**Background**

Dog owners clip a leash to a collar or harness ring several times a day, often with one hand, in the rain and with a pulling dog. Simple snaps can open when pushed against a ring or a fence, and leashes twist up. We need a self-locking swivel carabiner to be sewn onto our leashes. It is not for climbing.

**Goals**

- It shuts and locks by itself when let go.
- Opening takes two different movements of one hand. Neither needs more than 10 N, pushing at the middle of the gate or beyond.
- Clear opening of at least 10 mm, so that two rings go in together.
- Locked, the gate's tip gives no more than 1.5 mm.
- The leash end turns endlessly, with no more than 1 mm of end play.

**Constraints**

- The leash is 20 mm webbing, 2 mm thick, folded through the carabiner and sewn.
- Breaking load, locked, at least 3.9 kN: the 400 kgf rating printed on the pack.
- A lunge of 1 kN leaves no permanent bend.
- No longer than 95 mm, no wider than 45 mm, no heavier than 30 g, so that it suits small dogs too.
- 20,000 openings, about five years of walks.
- Outdoors, wet, with road salt and no maintenance.
- 100,000 a year, at a factory cost of no more than 3 euros each.

## Design

**What the loads ask for**

Two loads matter. A lunge of 1 kN must leave everything straight, and at 3.9 kN the carabiner may bend but must hold. The pull runs from the ring in the top bend, down the frame, through the swivel and into the webbing.

Mass settles the main material. Frame and eye together come to about 6 cm³. Die-cast zinc at 6.7 g/cm³ would be the cheap way, but those two pieces alone would weigh 40 g against a limit of 30 g for everything. Steel is heavier still. In aluminium 7075-T6 they weigh about 17 g, so frame, eye, gate and sleeve are all 7075-T6, anodised against the wet.

**Keeping the pull near the spine**

A carabiner is a hook with a door, and its spine is bent by the pull times the distance to it. With the swivel in the middle of a 38 mm frame, that distance is nearly 15 mm. I move the swivel toward the spine, under the inside of the top bend, which brings it down to 9.1 mm. The spine is 8.4 mm wide and 5.4 mm thick, thinning to 3.4 mm at its outer edge, with a section modulus of about 47 mm³ and an area of about 39 mm². At 1 kN that gives 1,000 × 9.1 / 47 + 1,000 / 39 = about 220 MPa, under half the alloy's yield of about 500.

At 3.9 kN the same sum gives over 850 MPa, which the spine can't carry elastically. I could thicken it and pay in grams, or let the gate help. So the nose ends in a T: a web 1.8 mm thick and below it a lug of 3.2 mm, in a matching pocket in the gate. After the frame has stretched 0.3 mm, the lug lands on the pocket's roof and the gate pulls too. I estimate 820 N in the gate at full load. Acting 25 mm from the spine, it takes 820 × 25 = 20.5 N m off a moment of 35.5 N m. The hinge rivet, 1.96 mm thick, then sees 820 / (2 × 3.02) = 136 MPa in double shear.

**A lock that nobody has to remember**

A screwed sleeve locks well but relies on the owner to turn it. A sleeve that slides along the gate locks itself, but one rub along a coat or fence can pull it back. I choose a sleeve that turns on the gate against a torsion spring. Locked, its wall stands behind the nose, so the gate can't swing in. A turn of 100° brings a notch 6.4 mm wide to the nose, and the gate can be pushed.

The sleeve must not spring back while the gate is open, or its wall would meet the nose on the way home. The frame's hinge tongue therefore has a heel, which swings out into a window in the sleeve's skirt and holds it turned. The sleeve's bore runs out to the skirt as a cone, so that the window's wall stays in the heel's way as the gate moves. When the gate shuts, the heel leaves and the sleeve turns home. The rivet's tall rear head is both its rest and its stop at each end of the turn; the low front head passes inside the skirt.

The sleeve spring is 0.7 mm stainless 301 wire with 9.6 turns at 7.6 mm mean diameter, about 9.9 N mm per radian. It is coiled 100° short of its fitted wrap, so it gives 17 N mm locked and 35 N mm unlocked. On the 11 mm knurl the latter is 34.5 / 5.5 = 6.3 N.

**Shutting a gate 6.5 mm thick**

A torsion spring on the rivet has no room: the fork is 3.2 mm wide and the tongue fills 3 mm of it. A compression spring in the gate's bore has plenty, but its end would have to slide sideways on the tongue. I put a stamped pusher between them, with a round tip in a notch 2.7 mm inward of the rivet. Measured square to the gate, the line of thrust passes 3.2 mm from the rivet when shut, 2.8 mm at 25° and 2.0 mm when open, while the spring, at about 11 N/mm, goes from 31 through 46 to 55 N. The closing moment thus starts near 100 N mm, peaks at about 129 and ends near 110. The peak takes 129 / 14.9 = 8.7 N at the middle of the gate.

The gate swings 43°, until its tip meets the spine. The nose's tip is 25.8 mm above the rivet, so the opening is about 25.8 × sin 43° − 5.5 = 12 mm. That is enough, so I stop the frame's width there: more would only add mass to the arms.

**A swivel inside the eye**

A separate swivel housing between frame and strap eye would have to hold the 9.4 mm of pin that stands below the frame. It would bring the length to about 95 mm, right at the limit, and add mass. So the pin passes through the frame's boss and the eye's top, and is secured inside the eye's window, with 7.5 mm left above the strap bar for webbing.

The pin is stainless 304, 5 mm thick, since an aluminium stud turning in an aluminium eye would gall. Flats on its head key it in the frame. A collar closed into a groove holds the tail. I prefer this to peening the tail, because the groove's place sets the end play, not the riveter's stroke. At the groove's 3.6 mm root, 3,900 / 10.18 = 383 MPa. A loose washer takes the rubbing between collar and eye.

**Making 100,000 for three euros**

Milling the frame from plate would turn over four fifths of the metal into chips, and the cost aim rules that out. Frame and eye are hot forged with a flat parting plane, 5° of draft and rounded edges. Only fits are cut: tongue, nose, pin recess, boss faces and holes. Gate and sleeve are turned from bar and milled. Pin and rivet are cold headed; washer, collar and pusher are stamped from 304 strip. No piece is a catalogue part: the two springs are also coiled to size, from stainless 301 wire, and the gate spring is pressed solid once so that it keeps its length.

**Putting it together**

The pin drops through the frame; eye and washer follow from below, and the collar is pushed in sideways and closed. On the gate go the sleeve spring, the sleeve, the gate spring and the pusher. A fixture holds the sleeve unlocked while the gate is set on the tongue half open and swung shut. The fixture then lets the sleeve back to its locked place, which brings its window to the front. The rivet enters from behind and is peened through that window.

**Check against the brief**

- Shuts and locks by itself: both springs keep their sense over the whole travel; to be tested on a slow release.
- Opening force: to be tested. Before friction it is 6.3 N to turn and at most 8.7 N to push at the middle of the gate; friction may bring the push to the limit of 10 N or past it. That friction has to be worked out before release, and the gate spring made softer if the sum passes 10 N.
- Opening: met, over 12 mm.
- Locked gate: met. The gap is 0.5 mm, and under 1 mm with all play.
- Swivel: met, endless, with 0.6 mm of end play.
- Webbing: it passes the window, which is 20.4 mm at its widest, but its edges ride up the round corners beside the bar; wear there is to be tested.
- Size: met, 86 mm long and about 40 mm wide over sleeve and eye.
- Mass: met, about 26 g.
- 3.9 kN: to be tested. I expect the eye to go first, at about 4.7 to 5.6 kN, depending on how the load lies on its bar.
- 1 kN without set: to be tested. The spine is at 220 MPa, and I expect the eye to yield only at about 2 kN.
- 20,000 openings: to be tested. The gate spring reaches about 970 MPa, roughly half its wire's strength.
- Wet and salt: to be tested. Nothing is sealed, water drains through the gaps, and stainless touches aluminium wherever the anodising wears.
- Cost: not costed. Forging, heading and stamping serve it, but pieces, anodising and assembly still have to be priced and added up against the 3 euros.

Two weak spots stay open. A carabiner pulled near its rating stays bent and must be thrown away; the buyer has yet to be asked to print that on the pack. And the heel holds the sleeve by only about 0.3 mm at the worst end of its play, so every lock is tried at assembly, also shut slowly. That doesn't cover wear: if the heel slips, the sleeve springs back and the gate can't shut. The heel must reach further into the window, or the sleeve fit closer, before this goes into production.

design.py (build123d, millimetres) builds the pieces and their assembly, and ends with product, the parts list, where each made piece names the folder of its shop programs. Its other words: bodies: what moves as one, the first standing still; joins: how the copies of a body hold; joints: a tree, each at 0 in the pose drawn; after: joints that move first; flexible: thin and springy; stops: copies that meet at the end of a range; loops: pins that close a linkage; springs: their two ends; order: each copy with the way it comes from, and how far; show: about six seconds of the product at work; stands: false if it is held, hung or bolted down; set: formed after fitting; along: threaded on before the wire is fixed; carries: the load of its use; yearly: how many are made in a year; spec: the ratings, loads, sizes and flows of such a product; turn: leaves its place by turning.

FILE: design.py
"""Twist-lock swivel carabiner for a dog leash."""
from math import asin, atan2, cos, degrees, pi, radians, sin, sqrt, tan

from build123d import *


DRAFT = 5
CROWN = 0.55  # share of a forged bar's width that lies inside its bevel
CORNER_R, SMALL_R = 0.8, 0.6  # inside corners: milled, broached

# Frame. Origin: the underside of the boss, on the swivel's axis.
# From tongue to nose: inner edge x, z; outer edge x, z; thickness at the crown and at the outer edge; edge radius.
FRAME_SECTIONS = [
    (-9.7, 19.5, -16.8, 17.5, 3.6, 3.4, 1.0),
    (-8.4, 15.6, -15.7, 13.6, 3.6, 3.4, 1.0),
    (-8.4, 12.2, -14.6, 9.6, 3.5, 3.2, 1.0),
    (-6.9, 10.6, -12.6, 5.9, 3.3, 3.0, 1.1),
    (-5.0, 9.5, -9.7, 2.6, 4.4, 3.6, 1.2),
    (-3.2, 8.4, -6.2, -0.1, 5.6, 4.4, 1.3),
    (-1.2, 7.3, -2.2, -0.5, 6.6, 5.0, 1.3),
    (1.0, 7.1, 2.4, -0.5, 7.4, 5.4, 1.2),
    (2.7, 7.8, 6.6, 0.1, 7.6, 5.2, 1.2),
    (3.2, 9.6, 9.3, 4.6, 7.2, 4.6, 1.2),
    (3.6, 12.8, 11.3, 10.6, 6.2, 3.8, 1.3),
    (4.1, 18.5, 12.6, 18.0, 5.4, 3.4, 1.4),
    (4.8, 25.5, 13.3, 25.5, 5.4, 3.4, 1.4),
    (5.2, 33.0, 13.6, 33.0, 5.4, 3.4, 1.4),
    (5.2, 40.0, 13.6, 40.5, 5.4, 3.4, 1.4),
    (5.0, 46.5, 13.2, 48.0, 5.4, 3.4, 1.4),
    (4.6, 51.0, 12.3, 54.8, 5.4, 3.4, 1.4),
    (3.5, 53.7, 9.2, 60.8, 5.4, 3.4, 1.4),
    (1.6, 55.3, 4.3, 63.9, 5.4, 3.4, 1.4),
    (-1.4, 55.7, -1.5, 64.5, 5.4, 3.4, 1.4),
    (-5.5, 54.6, -8.0, 62.2, 5.4, 3.4, 1.4),
    (-9.7, 52.8, -13.3, 59.2, 5.2, 3.4, 1.4),
    (-13.4, 50.6, -17.7, 55.8, 4.8, 3.2, 1.3),
    (-16.3, 48.6, -21.3, 52.1, 3.6, 2.8, 1.1),
    (-18.3, 46.8, -24.0, 47.5, 2.6, 2.3, 0.9),
    (-18.7, 44.3, -24.6, 43.2, 2.8, 2.1, 0.8),
    (-18.3, 40.9, -23.9, 39.3, 3.8, 1.9, 0.8),  # the lug's back is a wedge, on which the sleeve draws the gate shut
    (-18.2, 37.2, -22.9, 35.9, 3.8, 1.9, 0.8),
]
BOSS_D, BOSS_H, BOSS_R, BOSS_STOCK = 10.4, 6.1, 1, 0.4
RECESS_X, RELIEF_X, RELIEF_R, RELIEF_LEAN, RECESS_H = -3.4, 3.9, 1, 7, 16
SWIVEL_HOLE = 5.2

# Tongue, nose, gate and sleeve are measured from the rivet: z along the gate, x toward the spine.
HINGE, LEAN, SWING = (-12.2, 0, 13.6), 16, 42.9
GATE_PLANE = Plane(Pos(HINGE) * Rot(0, -LEAN, 0))
GATE_SIDE = Plane(GATE_PLANE.location * Plane.XZ.location)
TONGUE_T, CHEEK_R, RUN_OUT, PIVOT_HOLE, LEAD_CHAMFER = 3, 5.5, 3, 2.05, 0.2
SEAT_X, SEAT_Z, SEAT_FLARE, SEAT_LEAN = 2.7, 0.9, 32, 3  # the pusher's notch
HEEL_X, HEEL_Z, HORN_X, HORN_Z = -2.8, 4.4, 4, 1.3  # the heel keeps the sleeve turned while the gate is open
WEB_T, WEB_TOP, LUG_T, LUG_TOP = 1.8, 33.1, 3.2, 28  # keyed nose
NOSE_TIP, NOSE_X, NOSE_BACK = 25.8, 1.8, -3.9

GATE_D, GATE_FOOT, GATE_TOP, GATE_ROUND, GATE_CHAMFER = 6.5, -2.7, 32.4, 0.6, 0.3
RIB_D, RIB_Z, RIB_H = 7.5, 15.2, 0.6  # keeps the sleeve from rising
NECK_D, NECK_TOP, NECK_RAMP = 6.3, 24, 0.4  # room for the sleeve spring to wind down
FORK_W, FORK_TOP, FORK_R, FLARE_H = 3.2, 5.8, 1.3, 0.6
BORE_D, BORE_TOP, DRILL_POINT = 4.7, 22.2, 140
SLOT_W, SLOT_MOUTH = 2.1, 3.6
POCKET_W, POCKET_FOOT, POCKET_TOP, POCKET_X = LUG_T + 2 * CORNER_R, 25, LUG_TOP + 0.3, 1.2  # its roof is flat over the whole lug
ANCHOR_D, ANCHOR_X = 1, -1.8  # hole for the sleeve spring
RIVET_HOLE, RIVET_MOUTH = 2, 2.6  # countersunk where the rivet enters

SLEEVE_D, SLEEVE_FOOT, SLEEVE_TOP, SLEEVE_CHAMFER = 10.4, -3, 28.2, 0.2
LAND_D, LAND_FOOT, LAND_TOP, COUNTERBORE = 6.7, 3.2, 14.9, 8.8
TAPER_H = 1.4  # a cone from land to skirt, which keeps the window's wall in the heel's way as the gate swings
KNURL_D, BAND_Z, BAND_W, BAND_PITCH, BANDS = 11, 5.2, 4.4, 5.6, 3
KNURL_STARTS, KNURL_ROWS, KNURL_DEPTH, KNURL_ROOT = 32, 5, 0.2, 0.12
KNURL_STEP = BAND_PITCH / KNURL_ROWS
TWIST = 100
NOTCH_W, NOTCH_Z, NOTCH_R, NOTCH_LIP = 6.4, 23.2, 1.2, 1.5
SLIT_W, SLIT_Z = 1, 15.8
WINDOW_W, WINDOW_TOP, WINDOW_LIP, STEP_R = 4.2, 4.6, 0.8, 1

RIVET_D, DOME_D, DOME_H = RIVET_HOLE - 0.04, 2.6, 0.6
STOP_D, STOP_H, STOP_R = 3.2, 2, 0.3  # the rivet's rear head

PUSHER_T, PUSHER_R, BEND_Z, BEND_R = 1, 0.25, 5.4, 1
BLADE_W, SHOULDER_W, SHOULDER_FOOT, SHOULDER_TOP = 2.8, 4, 5.1, 6.1  # only the spring touches the gate's bore
TAIL_W, TAIL_END_W, TAIL_TOP = 2.4, 1.5, 8.5  # tapered, to rock inside the spring
BLADE_ANGLE = degrees(atan2(SEAT_X, BEND_Z - SEAT_Z))
TIP_CENTRE = Vector(SEAT_X, SEAT_Z) + Vector(0, PUSHER_T / 2 - SMALL_R).rotate(Axis.Z, BLADE_ANGLE)
SPRING_D, SPRING_WIRE, SPRING_COILS, SPRING_FREE = 4.5, 0.9, 11, 18.9  # free length after presetting
COIL_D, COIL_WIRE, COIL_PITCH, COIL_TURNS, COIL_PRELOAD = 7.6, 0.7, 0.75, 9, 100  # as fitted
LEG_R, LEG_SHIFT, LEG_OUT, LEG_IN = 0.8, 0.1, 0.7, 0.8  # each leg bears on one wall of its slit or hole
LEAD_OUT, LEAD_IN = (degrees(asin((LEG_R + LEG_SHIFT) / (COIL_D / 2 + r))) for r in (LEG_R, -LEG_R))
COIL_START = TWIST - 180 + LEAD_OUT
COIL_WRAP = 360 * COIL_TURNS + 180 - LEAD_IN - COIL_START
COIL_Z, COIL_H = SLIT_Z + SLIT_W / 2, COIL_PITCH * COIL_WRAP / 360

# Eye. Origin: under the middle of the strap bar, whose opening takes 20 mm webbing. Its right half, from the boss down:
EYE_SECTIONS = [
    (0.0, 15.4, 0.0, 21.3, 10.4, 10.2, 0.9),
    (2.4, 15.4, 2.4, 21.3, 9.2, 9.0, 0.9),
    (4.8, 15.7, 5.2, 21.1, 6.4, 6.1, 1.1),
    (7.1, 15.7, 8.7, 20.6, 5.2, 4.8, 1.3),
    (8.6, 14.8, 12.0, 18.1, 5.0, 4.6, 1.3),
    (9.6, 12.2, 13.9, 13.4, 5.0, 4.6, 1.3),
    (10.2, 8.8, 14.8, 8.4, 5.0, 4.6, 1.3),
    (9.9, 6.5, 13.9, 4.0, 5.0, 4.6, 1.3),
    (8.2, 5.3, 10.2, 1.0, 5.0, 4.6, 1.3),
    (4.5, 4.8, 5.0, 0.2, 5.0, 4.6, 1.3),
    (0.0, 4.6, 0.0, 0.0, 5.0, 4.6, 1.3),
]
EYE_SEAT, EYE_TOP, EYE_SEAT_W, EYE_SEAT_R, END_PLAY = 15.8, 20.9, 16, 2.5, 0.6
PIN_D, PIN_TAIL, PIN_EDGE = 5, 1.3, 0.2
HEAD_D, HEAD_FLATS, HEAD_H, HEAD_DOME, HEAD_BEVEL = 8, 6, 2.4, 0.4, 0.7
WASHER_D, WASHER_T = 8.5, 1
COLLAR_D, COLLAR_T, COLLAR_R = 8, 1.4, 0.4
COLLAR_SEAM = 3  # degrees; an open ring, closed in the pin's groove with its seam behind
FRAME_Z, COLLAR_Z = EYE_TOP + END_PLAY, EYE_SEAT - WASHER_T - COLLAR_T
GROOVE_D, GROOVE_W, GROOVE_Z = 3.6, COLLAR_T + 0.1, COLLAR_Z - FRAME_Z - BOSS_H

ON_BASE = (Align.CENTER, Align.CENTER, Align.MIN)


def bar_section(xi, zi, xo, zo, crown, edge, radius):
    """A forged bar's section: drafted from the parting plane, and bevelled toward its outer edge."""
    across = Vector(xo - xi, 0, zo - zi)
    width, slope = across.length, tan(radians(DRAFT)) / 2
    with BuildSketch(Plane((xi, 0, zi), x_dir=across, z_dir=across.cross(Vector(0, 1, 0)))) as section:
        with BuildLine():
            FilletPolyline((0, 0), (slope * crown, crown / 2), (CROWN * width, crown / 2), (width - slope * edge, edge / 2), (width, 0),
                           radius=(1.2 * radius, width / 2, radius))
            mirror(about=Plane.XZ)
        make_face()
    return section.sketch


def faired(rows):
    """The sections of the rows, and one between each two on the curve through their neighbours."""
    first, last = ([3 * a - 3 * b + c for a, b, c in zip(*three)] for three in (rows[:3], rows[:-4:-1]))
    run, sections = [first, *rows, last], [bar_section(*rows[0])]
    for four in zip(run, run[1:], run[2:], run[3:]):
        sections += [bar_section(*((9 * (b + c) - a - d) / 16 for a, b, c, d in zip(*four))), bar_section(*four[2])]
    return sections


def frame_forging():
    sections, cone = faired(FRAME_SECTIONS), BOSS_D / 2 * tan(radians(DRAFT))
    low, high = -BOSS_STOCK, BOSS_H + BOSS_STOCK
    with BuildPart() as forging:
        loft(sections)
        with BuildSketch(Plane.YZ) as boss:
            Polygon((0, low - cone), (BOSS_D / 2, low), (BOSS_D / 2, high), (0, high + cone))
            fillet(boss.vertices().group_by(Axis.X)[-1], BOSS_R)
        revolve(axis=Axis.Z)
    return forging.part


def tongue_line():
    """The tongue's edge, from its back over the heel and through the pusher's notch and round the horn."""
    root = Vector(SEAT_X, SEAT_Z) + Vector(0, -SMALL_R / sin(radians(SEAT_FLARE))).rotate(Axis.Z, SEAT_LEAN)
    heel, horn = ((root.X - tan(radians(SEAT_LEAN + flare)) * (z - root.Y), z) for flare, z in ((SEAT_FLARE, HEEL_Z), (-SEAT_FLARE, HORN_Z)))
    return FilletPolyline((-4, 0), (HEEL_X, LAND_FOOT - 0.2), (HEEL_X, HEEL_Z), heel, root, horn, (HORN_X, HORN_Z), (HORN_X, -1), (5, -1.5),
                          radius=(2, 0.4, 1, SMALL_R, 0.2, 0.2, SMALL_R))


def nose_line():
    """The nose's edge, from under the arm along the gate's stop face, round the tip and up the back that the sleeve locks on."""
    return FilletPolyline((6, WEB_TOP + 1.5), (NOSE_X, WEB_TOP), (NOSE_X, LUG_TOP + 2), (-0.6, NOSE_TIP), (NOSE_BACK, NOSE_TIP),
                          (NOSE_BACK, SLEEVE_TOP + 0.6), (-5, SLEEVE_TOP + 4), radius=(CORNER_R, 3, 1.2, SMALL_R, 3))


def gate_gap():
    """All that is cleared between the tongue and the nose."""
    tongue, nose = tongue_line(), nose_line()
    with BuildSketch(GATE_SIDE) as gap:
        with BuildLine():
            add([tongue, nose])
            Polyline(tongue @ 0, (-6, 0), nose @ 1)
            Line(tongue @ 1, nose @ 0)
        make_face()
    return gap.sketch.face()


def head_recess():
    """The recess for the pin's head; its corner at the spine carries the pull, and is relieved."""
    top = BOSS_H + RECESS_H
    with BuildSketch(Plane.XZ) as recess:
        with BuildLine():
            edge = FilletPolyline((RECESS_X, top), (RECESS_X, BOSS_H), (RELIEF_X, BOSS_H), (RELIEF_X - RECESS_H * tan(radians(RELIEF_LEAN)), top),
                                  radius=(SMALL_R, RELIEF_R))
            Line(edge @ 0, edge @ 1)
        make_face()
    return recess.sketch.face()


def make_frame():
    forging, cuts = frame_forging(), [gate_gap(), head_recess()]
    with BuildPart() as frame:
        add(forging)
        extrude(cuts, amount=BOSS_D, both=True, mode=Mode.SUBTRACT)
        with BuildSketch(Plane.XZ):  # underside
            Rectangle(20, 2, align=(Align.CENTER, Align.MAX))
        extrude(amount=BOSS_D, both=True, mode=Mode.SUBTRACT)
        with BuildSketch(GATE_PLANE):  # cheeks of the tongue
            with GridLocations(0, TONGUE_T + BOSS_D, 1, 2):
                RectangleRounded(2 * (CHEEK_R + RUN_OUT), BOSS_D, RUN_OUT)
            split(bisect_by=Plane.YZ)
        revolve(axis=Axis(HINGE, (0, 1, 0)), mode=Mode.SUBTRACT)
        with BuildSketch(Plane(GATE_PLANE.location * Plane.YZ.location)) as web:  # sides of the web and of the lug
            with Locations((0, LUG_TOP)), GridLocations(WEB_T + BOSS_D, 0, 2, 1):
                Rectangle(BOSS_D, WEB_TOP + RUN_OUT - LUG_TOP, align=(Align.CENTER, Align.MIN))
            fillet(web.vertices().group_by(Axis.Y)[-1], RUN_OUT)
            with Locations((0, LUG_TOP)), GridLocations(LUG_T + BOSS_D, 0, 2, 1):
                Rectangle(BOSS_D, 2 * (LUG_TOP - POCKET_FOOT))
        extrude(amount=12, both=True, mode=Mode.SUBTRACT)
        with Locations(GATE_SIDE.offset(-TONGUE_T / 2).location * Rot(180, 0, 0)):  # the rivet enters from behind
            CounterSinkHole(PIVOT_HOLE / 2, PIVOT_HOLE / 2 + LEAD_CHAMFER, TONGUE_T, 90)
        Cylinder(SWIVEL_HOLE / 2, 2 * BOSS_D, mode=Mode.SUBTRACT)
    return frame.part


def eye_forging():
    left = [(-xi, zi, -xo, zo, *rest) for xi, zi, xo, zo, *rest in EYE_SECTIONS]
    sections = faired([left[2], left[1], *EYE_SECTIONS, left[-2], left[-3]])[2:-2]
    with BuildPart() as forging:
        loft(sections)
        split(bisect_by=Plane.YZ)
        mirror(about=Plane.YZ)
    return forging.part


def make_eye():
    forging = eye_forging()
    with BuildPart() as eye:
        add(forging)
        with BuildSketch(Plane.XZ):  # both faces of the boss
            with Locations((0, EYE_SEAT - 3)):
                RectangleRounded(EYE_SEAT_W, 6, EYE_SEAT_R)
            with Locations((0, EYE_TOP + 1)):
                Rectangle(24, 2)
        extrude(amount=BOSS_D, both=True, mode=Mode.SUBTRACT)
        with Locations((0, 0, EYE_TOP)):
            Hole(SWIVEL_HOLE / 2, depth=EYE_TOP - EYE_SEAT + 1)
    return eye.part


def make_gate():
    r, point = GATE_D / 2, BORE_D / 2 / tan(radians(DRILL_POINT / 2))
    with BuildPart() as gate:
        with BuildSketch(Plane.XZ) as profile:
            Polygon((BORE_D / 2, GATE_FOOT), (r, GATE_FOOT), (r, RIB_Z), (RIB_D / 2, RIB_Z), (RIB_D / 2, RIB_Z + RIB_H), (NECK_D / 2, RIB_Z + RIB_H),
                    (NECK_D / 2, NECK_TOP), (r, NECK_TOP + NECK_RAMP), (r, GATE_TOP), (0, GATE_TOP), (0, BORE_TOP + point), (BORE_D / 2, BORE_TOP))
            fillet(profile.vertices().sort_by_distance((r, GATE_TOP))[0], GATE_ROUND)
            chamfer(profile.vertices().sort_by_distance((r, GATE_FOOT))[0], GATE_CHAMFER)
        revolve(axis=Axis.Z)
        with BuildSketch(Plane.YZ):  # fork, flared to find the tongue
            RectangleRounded(FORK_W, 2 * FORK_TOP, FORK_R)
            with Locations((0, GATE_FOOT)):
                Trapezoid(FORK_W + 2 * LEAD_CHAMFER, FLARE_H, degrees(atan2(FLARE_H, LEAD_CHAMFER)), align=(Align.CENTER, Align.MIN))
        extrude(amount=r, both=True, mode=Mode.SUBTRACT)
        with BuildSketch(Plane.YZ.offset(NOSE_X)):  # slot for the web; its floor is the closed stop
            with Locations((0, GATE_TOP)):
                RectangleRounded(SLOT_W, 2 * (GATE_TOP - LUG_TOP), CORNER_R)
        with BuildSketch(Plane.YZ.offset(POCKET_X)):  # pocket for the lug
            with Locations((0, POCKET_FOOT)):
                RectangleRounded(POCKET_W, POCKET_TOP - POCKET_FOOT, CORNER_R, align=(Align.CENTER, Align.MIN))
                Rectangle(SLOT_W, GATE_TOP - POCKET_FOOT, align=(Align.CENTER, Align.MIN))
        with BuildSketch(Plane.YZ.offset(ANCHOR_X)):
            with Locations((0, COIL_Z + COIL_H)):
                Circle(ANCHOR_D / 2)
        extrude(amount=-GATE_D, mode=Mode.SUBTRACT)
        with BuildSketch(Plane.XY.offset(LUG_TOP - 1)):  # lead-in for the nose
            with Locations(Pos(SLOT_MOUTH / 2 - sqrt(r**2 - SLOT_MOUTH**2 / 4), 0) * Rot(0, 0, 135)):
                Rectangle(GATE_D, GATE_D, align=Align.MIN)
        extrude(amount=GATE_TOP, mode=Mode.SUBTRACT)
        with Locations(Plane.ZX.offset(r)):
            CounterSinkHole(RIVET_HOLE / 2, RIVET_MOUTH / 2, GATE_D, 90)
    return gate.part


def knurled_band():
    """A ring of diamonds in staggered rows, about z = 0."""
    root = KNURL_D / 2 - KNURL_DEPTH
    wide, sunk = pi * root / KNURL_STARTS, KNURL_ROOT / 3
    base = Plane.YZ.offset(root - sunk)
    with BuildPart() as diamond:
        with BuildSketch(base):
            Polygon((wide, 0), (0, KNURL_STEP), (-wide, 0), (0, -KNURL_STEP))
            offset(amount=sunk - KNURL_ROOT / 2)
        extrude(amount=KNURL_DEPTH + sunk)
        draft(diamond.faces().filter_by(base, reverse=True), base, 45)
    rows = [Pos(0, 0, (i - KNURL_ROWS // 2) * KNURL_STEP) * Rot(0, 0, i * 180 / KNURL_STARTS) for i in range(KNURL_ROWS)]
    with BuildPart() as band:
        Cylinder(root, 2 * BAND_W)
        with Locations(rows), PolarLocations(0, KNURL_STARTS):
            add(diamond)
        with BuildSketch():
            Circle(KNURL_D)
            Circle((COUNTERBORE + SLEEVE_D) / 4, mode=Mode.SUBTRACT)
        extrude(amount=BAND_W / 2, both=True, mode=Mode.INTERSECT)
    return band.part


def notch_line():
    """The edge of the notch that lets the nose out."""
    x, lip = NOTCH_W / 2, SLEEVE_D / 2 + 0.5
    return FilletPolyline((-lip, SLEEVE_TOP), (-x, SLEEVE_TOP), (-x, NOTCH_Z), (x, NOTCH_Z), (x, SLEEVE_TOP), (lip, SLEEVE_TOP),
                          radius=(NOTCH_LIP, NOTCH_R, NOTCH_R, NOTCH_LIP))


def window_line():
    """The edge of the window for the tongue's heel."""
    x, lip = WINDOW_W / 2, WINDOW_W / 2 + 2 * WINDOW_LIP
    return FilletPolyline((-lip, SLEEVE_FOOT), (-x, SLEEVE_FOOT), (-x, WINDOW_TOP), (x, WINDOW_TOP), (x, SLEEVE_FOOT), (lip, SLEEVE_FOOT),
                          radius=(WINDOW_LIP, 0, 0, WINDOW_LIP))


def make_sleeve():
    """Notch, slit and window face -y; a turn of TWIST from the locked place brings them to the nose."""
    r, bore, land, notch, window, band = SLEEVE_D / 2, COUNTERBORE / 2, LAND_D / 2, notch_line(), window_line(), knurled_band()
    with BuildPart() as step:  # rests on the rivet's rear head, and ends the turn both ways
        with BuildSketch(Plane.XY.offset(STOP_D / 2)):
            with Locations(Rot(0, 0, 180 - TWIST / 2) * Pos(-STOP_D / 2 / sin(radians(TWIST / 2)), 0)):
                Polygon((0, 0), *(Vector(KNURL_D, 0).rotate(Axis.Z, a) for a in (-TWIST / 2, 0, TWIST / 2)))
        extrude(amount=SLEEVE_FOOT - STOP_D / 2)
        fillet(step.edges().group_by(Axis.Z)[-1], STEP_R)
    with BuildPart() as sleeve:
        with BuildSketch(Plane.XZ) as wall:
            Polygon((r, SLEEVE_FOOT), (r, SLEEVE_TOP), (bore, SLEEVE_TOP), (bore, LAND_TOP), (land, LAND_TOP), (land, LAND_FOOT),
                    (bore, LAND_FOOT - TAPER_H), (bore, SLEEVE_FOOT))
            chamfer(wall.vertices().group_by(Axis.X)[-1] + wall.vertices().sort_by_distance((bore, SLEEVE_TOP))[:1], SLEEVE_CHAMFER)
        revolve(axis=Axis.Z)
        add(step.part, mode=Mode.SUBTRACT)
        with Locations([Pos(0, 0, BAND_Z + BAND_W / 2 + i * BAND_PITCH) * Rot(0, 0, i * 180 / KNURL_STARTS) for i in range(BANDS)]):
            add(band)
        with BuildSketch(Plane.XZ):
            with BuildLine():
                add(notch)
                Polyline(notch @ 0, (0, SLEEVE_TOP + 1), notch @ 1)
            make_face()
            with Locations((0, NOTCH_Z)):  # slit for the spring's leg; its end is round
                SlotOverall(2 * (NOTCH_Z - SLIT_Z), SLIT_W, rotation=90)
            with BuildLine():
                add(window)
                Polyline(window @ 0, (0, SLEEVE_FOOT - 1), window @ 1)
            make_face()
        extrude(amount=KNURL_D, mode=Mode.SUBTRACT)
    return sleeve.part


def rivet_blank(length):
    """Rear head and shank, along z from the underside of that head."""
    with BuildPart() as blank:
        Cylinder(STOP_D / 2, STOP_H, rotation=(180, 0, 0), align=ON_BASE)
        fillet(blank.edges().sort_by(Axis.Z)[0], STOP_R)
        Cylinder(RIVET_D / 2, length, align=ON_BASE)
    return blank.part


def make_rivet():
    blank, bed = rivet_blank(GATE_D), sqrt(GATE_D**2 - DOME_D**2) / 2 + GATE_D / 2
    with BuildPart() as rivet:
        with BuildSketch(Plane.XZ):  # peened head, bedded on the round gate
            with Locations((0, bed)):
                Ellipse(DOME_D / 2, GATE_D + DOME_H - bed)
            split(bisect_by=Plane.YZ)
        revolve(axis=Axis.Z)
        with Locations((0, 0, GATE_D / 2)):
            Cylinder(GATE_D / 2, GATE_D, rotation=(90, 0, 0), mode=Mode.SUBTRACT)
        add(blank)
    return rivet.part


def pusher_edge(foot):
    """The right edge of the flat pusher, from the blade's foot to the tail's end."""
    return [(BLADE_W / 2, foot), (BLADE_W / 2, SHOULDER_FOOT), (SHOULDER_W / 2, SHOULDER_FOOT), (SHOULDER_W / 2, SHOULDER_TOP),
            (TAIL_W / 2, SHOULDER_TOP), (TAIL_END_W / 2, TAIL_TOP)]

def pusher_side(top):
    """The pusher seen along the rivet, from its coined, half-round tip up to that height."""
    with BuildSketch() as side:
        with BuildLine():
            FilletPolyline(TIP_CENTRE, (0, BEND_Z), (0, top), radius=BEND_R + PUSHER_T / 2)
        trace(line_width=PUSHER_T)
        with Locations(TIP_CENTRE):
            Circle(PUSHER_T / 2)
    return side.sketch


def make_pusher():
    edge, side = pusher_edge(0), pusher_side(TAIL_TOP)
    with BuildPart() as pusher:
        with BuildSketch(Plane.YZ) as front:
            Polygon(*edge, *((-y, z) for y, z in edge[::-1]))
            fillet(front.vertices(), PUSHER_R)
        extrude(amount=BORE_D, both=True)
        with BuildSketch(Plane.XZ):
            add(side)
        extrude(amount=BORE_D, both=True, mode=Mode.INTERSECT)
    return pusher.part


def ring(outside, bore, height):
    with BuildPart() as part:
        Cylinder(outside / 2, height, align=ON_BASE)
        Hole(bore / 2)
    return part.part


def make_gate_spring():
    return ring(SPRING_D, SPRING_D - 2 * SPRING_WIRE, BORE_TOP - SHOULDER_TOP)


def coil_path():
    """From the leg in the sleeve's slit, round the gate, to the leg in the gate's hole."""
    helix, legs = Pos(0, 0, COIL_Z) * Rot(0, 0, COIL_START) * Helix(COIL_PITCH, COIL_H, COIL_D / 2), []
    for end, way, angle, length in ((0, -1, 90 - LEAD_OUT, LEG_OUT), (1, 1, 90 + LEAD_IN, LEG_IN)):
        at, along = helix @ end, helix % end * way
        aside = Vector(at.X, at.Y).normalized() * -way
        bend = TangentArc(at, at + (along * sin(radians(angle)) + aside * (1 - cos(radians(angle)))) * LEG_R, tangent=along)
        legs.append([bend.edge(), Edge.make_line(bend @ 1, bend @ 1 + bend % 1 * length)])
    return Wire([*legs[0][::-1], helix.edge(), *legs[1]])


def coil_tips():
    path = coil_path()
    return sorted([path @ 0, path @ 1], key=lambda tip: tip.Z)


def make_sleeve_spring():
    path = coil_path()
    with BuildPart() as spring:
        with BuildSketch(Plane(path @ 0, z_dir=path % 0)):
            Circle(COIL_WIRE / 2)
        sweep(path=path)
    return spring.part


def pin_profile():
    """The pin as headed, from the middle of its tail to the middle of its head; z = 0 is the seat."""
    r, head, tail = PIN_D / 2, HEAD_D / 2, GROOVE_Z - PIN_TAIL
    with BuildLine() as line:
        FilletPolyline((0, tail), (r, tail), (r, 0), (head - HEAD_BEVEL, 0), (head, HEAD_BEVEL), (head, HEAD_H), radius=PIN_EDGE)
        TangentArc((0, HEAD_H + HEAD_DOME), (head, HEAD_H), tangent=(1, 0))
    return line.wire()


def make_pin():
    profile = pin_profile()
    with BuildPart() as pin:
        with BuildSketch(Plane.XZ):
            with BuildLine():
                add(profile)
                Line(profile @ 0, profile @ 1)
            make_face()
            with Locations((GROOVE_D / 2, GROOVE_Z)):
                Rectangle(PIN_D, GROOVE_W, align=Align.MIN, mode=Mode.SUBTRACT)
        revolve(axis=Axis.Z)
        with GridLocations(HEAD_FLATS + HEAD_D, 0, 2, 1):  # flats, which key it in the recess
            Box(HEAD_D, HEAD_D, HEAD_D, mode=Mode.SUBTRACT)
    return pin.part


def make_washer():
    return ring(WASHER_D, SWIVEL_HOLE, WASHER_T)


def open_ring(radius, arc):
    """The collar's section, bent through an arc on that mean radius, with its mouth toward +y."""
    with BuildPart() as part:
        with BuildSketch(Plane.YZ.rotated((0, 0, 180 - arc / 2))) as section:
            with Locations((radius, COLLAR_T / 2)):
                Rectangle((COLLAR_D - GROOVE_D) / 2, COLLAR_T)
            fillet(section.vertices().group_by(Axis.X)[-1], COLLAR_R)
        revolve(axis=Axis.Z, revolution_arc=arc)
    return part.part


def make_collar():
    return open_ring((COLLAR_D + GROOVE_D) / 4, 360 - COLLAR_SEAM)


GATE_PLACE = Pos(0, 0, FRAME_Z) * GATE_PLANE.location

if __name__ == "__main__":
    assembly = Compound(children=[
        Pos(0, 0, FRAME_Z) * make_frame(),  # Frame-1
        GATE_PLACE * make_gate(),  # Gate-1
        GATE_PLACE * Rot(0, 0, TWIST - 90) * make_sleeve(),  # Lock sleeve-1
        GATE_PLACE * make_sleeve_spring(),  # Sleeve spring-1
        GATE_PLACE * Pos(0, 0, SHOULDER_TOP) * make_gate_spring(),  # Gate spring-1
        GATE_PLACE * make_pusher(),  # Pusher-1
        GATE_PLACE * Pos(0, GATE_D / 2, 0) * Rot(90, 0, 0) * make_rivet(),  # Hinge rivet-1
        Pos(0, 0, FRAME_Z + BOSS_H) * make_pin(),  # Swivel pin-1
        Pos(0, 0, 0) * make_eye(),  # Swivel eye-1
        Pos(0, 0, EYE_SEAT - WASHER_T) * make_washer(),  # Thrust washer-1
        Pos(0, 0, COLLAR_Z) * make_collar(),  # Collar-1
    ])


def on_gate(x, y, z):
    return list((GATE_PLACE * Pos(x, y, z)).position)


UP_GATE, DOWN_GATE, ACROSS = list(GATE_PLANE.z_dir), list(-GATE_PLANE.z_dir), [0, 1, 0]
PIVOT, SEAT = on_gate(0, 0, 0), on_gate(SEAT_X, 0, SEAT_Z)
ALLOY, STAINLESS, WIRE = "aluminium 7075-T6", "stainless steel 304", "stainless spring steel 301"
GOLD = "#e3d88a anodised aluminium"
product = {
    "name": "Twist-lock swivel carabiner for a dog leash",
    "yearly": 100000,
    "pieces": {
        "Frame": {"folder": "frame", "material": ALLOY, "finish": GOLD},
        "Gate": {"folder": "gate", "material": ALLOY, "finish": GOLD},
        "Lock sleeve": {"folder": "sleeve", "material": ALLOY, "finish": GOLD},
        "Sleeve spring": {"folder": "sleeve_spring", "material": WIRE, "finish": "stainless steel", "flexible": True},
        "Gate spring": {"folder": "gate_spring", "material": WIRE, "finish": "stainless steel"},
        "Pusher": {"folder": "pusher", "material": STAINLESS, "finish": "stainless steel"},
        "Hinge rivet": {"folder": "rivet", "material": STAINLESS, "finish": "stainless steel", "set": True},
        "Swivel pin": {"folder": "pin", "material": STAINLESS, "finish": "stainless steel"},
        "Swivel eye": {"folder": "eye", "material": ALLOY, "finish": GOLD},
        "Thrust washer": {"folder": "washer", "material": STAINLESS, "finish": "stainless steel"},
        "Collar": {"folder": "collar", "material": STAINLESS, "finish": "stainless steel", "set": True},
    },
    # The washer turns freely, the pin has a little play in its recess, and each spring moves with both its seats
    "bodies": {"frame": ["Frame-1", "Swivel pin-1", "Thrust washer-1", "Collar-1"],
               "gate": ["Gate-1", "Hinge rivet-1", "Gate spring-1", "Sleeve spring-1"],
               "sleeve": ["Lock sleeve-1"], "pusher": ["Pusher-1"], "eye": ["Swivel eye-1"]},
    "joins": [["Hinge rivet-1", "Gate-1", "stake"], ["Collar-1", "Swivel pin-1", "crimp"]],
    "joints": [
        {"name": "open", "type": "hinge", "on": "frame", "moves": "gate", "at": PIVOT, "axis": ACROSS, "range": [0, SWING], "after": {"twist": TWIST}},
        {"name": "twist", "type": "hinge", "on": "gate", "moves": "sleeve", "at": on_gate(0, 0, BAND_Z), "axis": DOWN_GATE, "range": [0, TWIST]},
        {"name": "rock", "type": "hinge", "on": "frame", "moves": "pusher", "at": SEAT, "axis": ACROSS},
        {"name": "swivel", "type": "hinge", "on": "frame", "moves": "eye", "at": [0, 0, EYE_SEAT], "axis": [0, 0, 1]},
    ],
    # The spring's end coil guides the pusher's tail along the bore
    "loops": [{"between": ["gate", "pusher"], "type": "slot", "at": on_gate(0, 0, SHOULDER_TOP), "axis": ACROSS, "along": UP_GATE}],
    "stops": [*({"joint": "open", "at": at, "between": ["Gate-1", "Frame-1"]} for at in (0, SWING)),
              *({"joint": "twist", "at": at, "between": ["Lock sleeve-1", "Hinge rivet-1"]} for at in (0, TWIST))],
    "springs": [{"copy": "Gate spring-1", "from": ["pusher", on_gate(0, 0, SHOULDER_TOP)], "to": ["gate", on_gate(0, 0, BORE_TOP)]},
                {"copy": "Sleeve spring-1", "from": ["sleeve", on_gate(*coil_tips()[0])], "to": ["gate", on_gate(*coil_tips()[-1])]}],
    "order": [
        {"put": ["Frame-1"]},
        {"put": ["Swivel pin-1"], "from": [0, 0, 1], "travel": 18},
        {"put": ["Swivel eye-1"], "from": [0, 0, -1], "travel": 12},
        {"put": ["Thrust washer-1"], "from": [0, 0, -1], "travel": 5},
        {"put": ["Collar-1"], "from": [0, -1, 0], "travel": 10},
        {"group": "gate", "steps": [
            {"put": ["Gate-1"]},
            {"put": ["Sleeve spring-1"], "from": UP_GATE, "travel": 20},  # its inner leg is sprung out, and drops into its hole
            {"put": ["Lock sleeve-1"], "from": DOWN_GATE, "travel": 35},
            {"put": ["Gate spring-1"], "from": DOWN_GATE, "travel": 25},
            {"put": ["Pusher-1"], "from": DOWN_GATE, "travel": 15}]},
        {"put": ["@gate"], "turn": {"at": SEAT, "axis": ACROSS, "angle": 28}, "path": [[0, 0, 5], [4, 0, 2], [0, -15, 0]]},
        {"put": ["Hinge rivet-1"], "from": ACROSS, "travel": 12},
    ],
    "show": [{"move": {"twist": TWIST}, "seconds": 1}, {"move": {"open": SWING}, "seconds": 1}, {"move": {"open": 0}, "seconds": 0.8},
             {"move": {"twist": 0}, "seconds": 0.7}, {"move": {"swivel": 360}, "seconds": 2.5}],
    "stands": False,
    "carries": [{"on": ["Swivel eye-1"], "newtons": 3900}],  # 400 kgf is the breaking load; a dog pulls about a quarter of it
    "spec": {"size": [39.5, 11, 86], "grams": 25, "use": "held, outdoor, wet"},
}
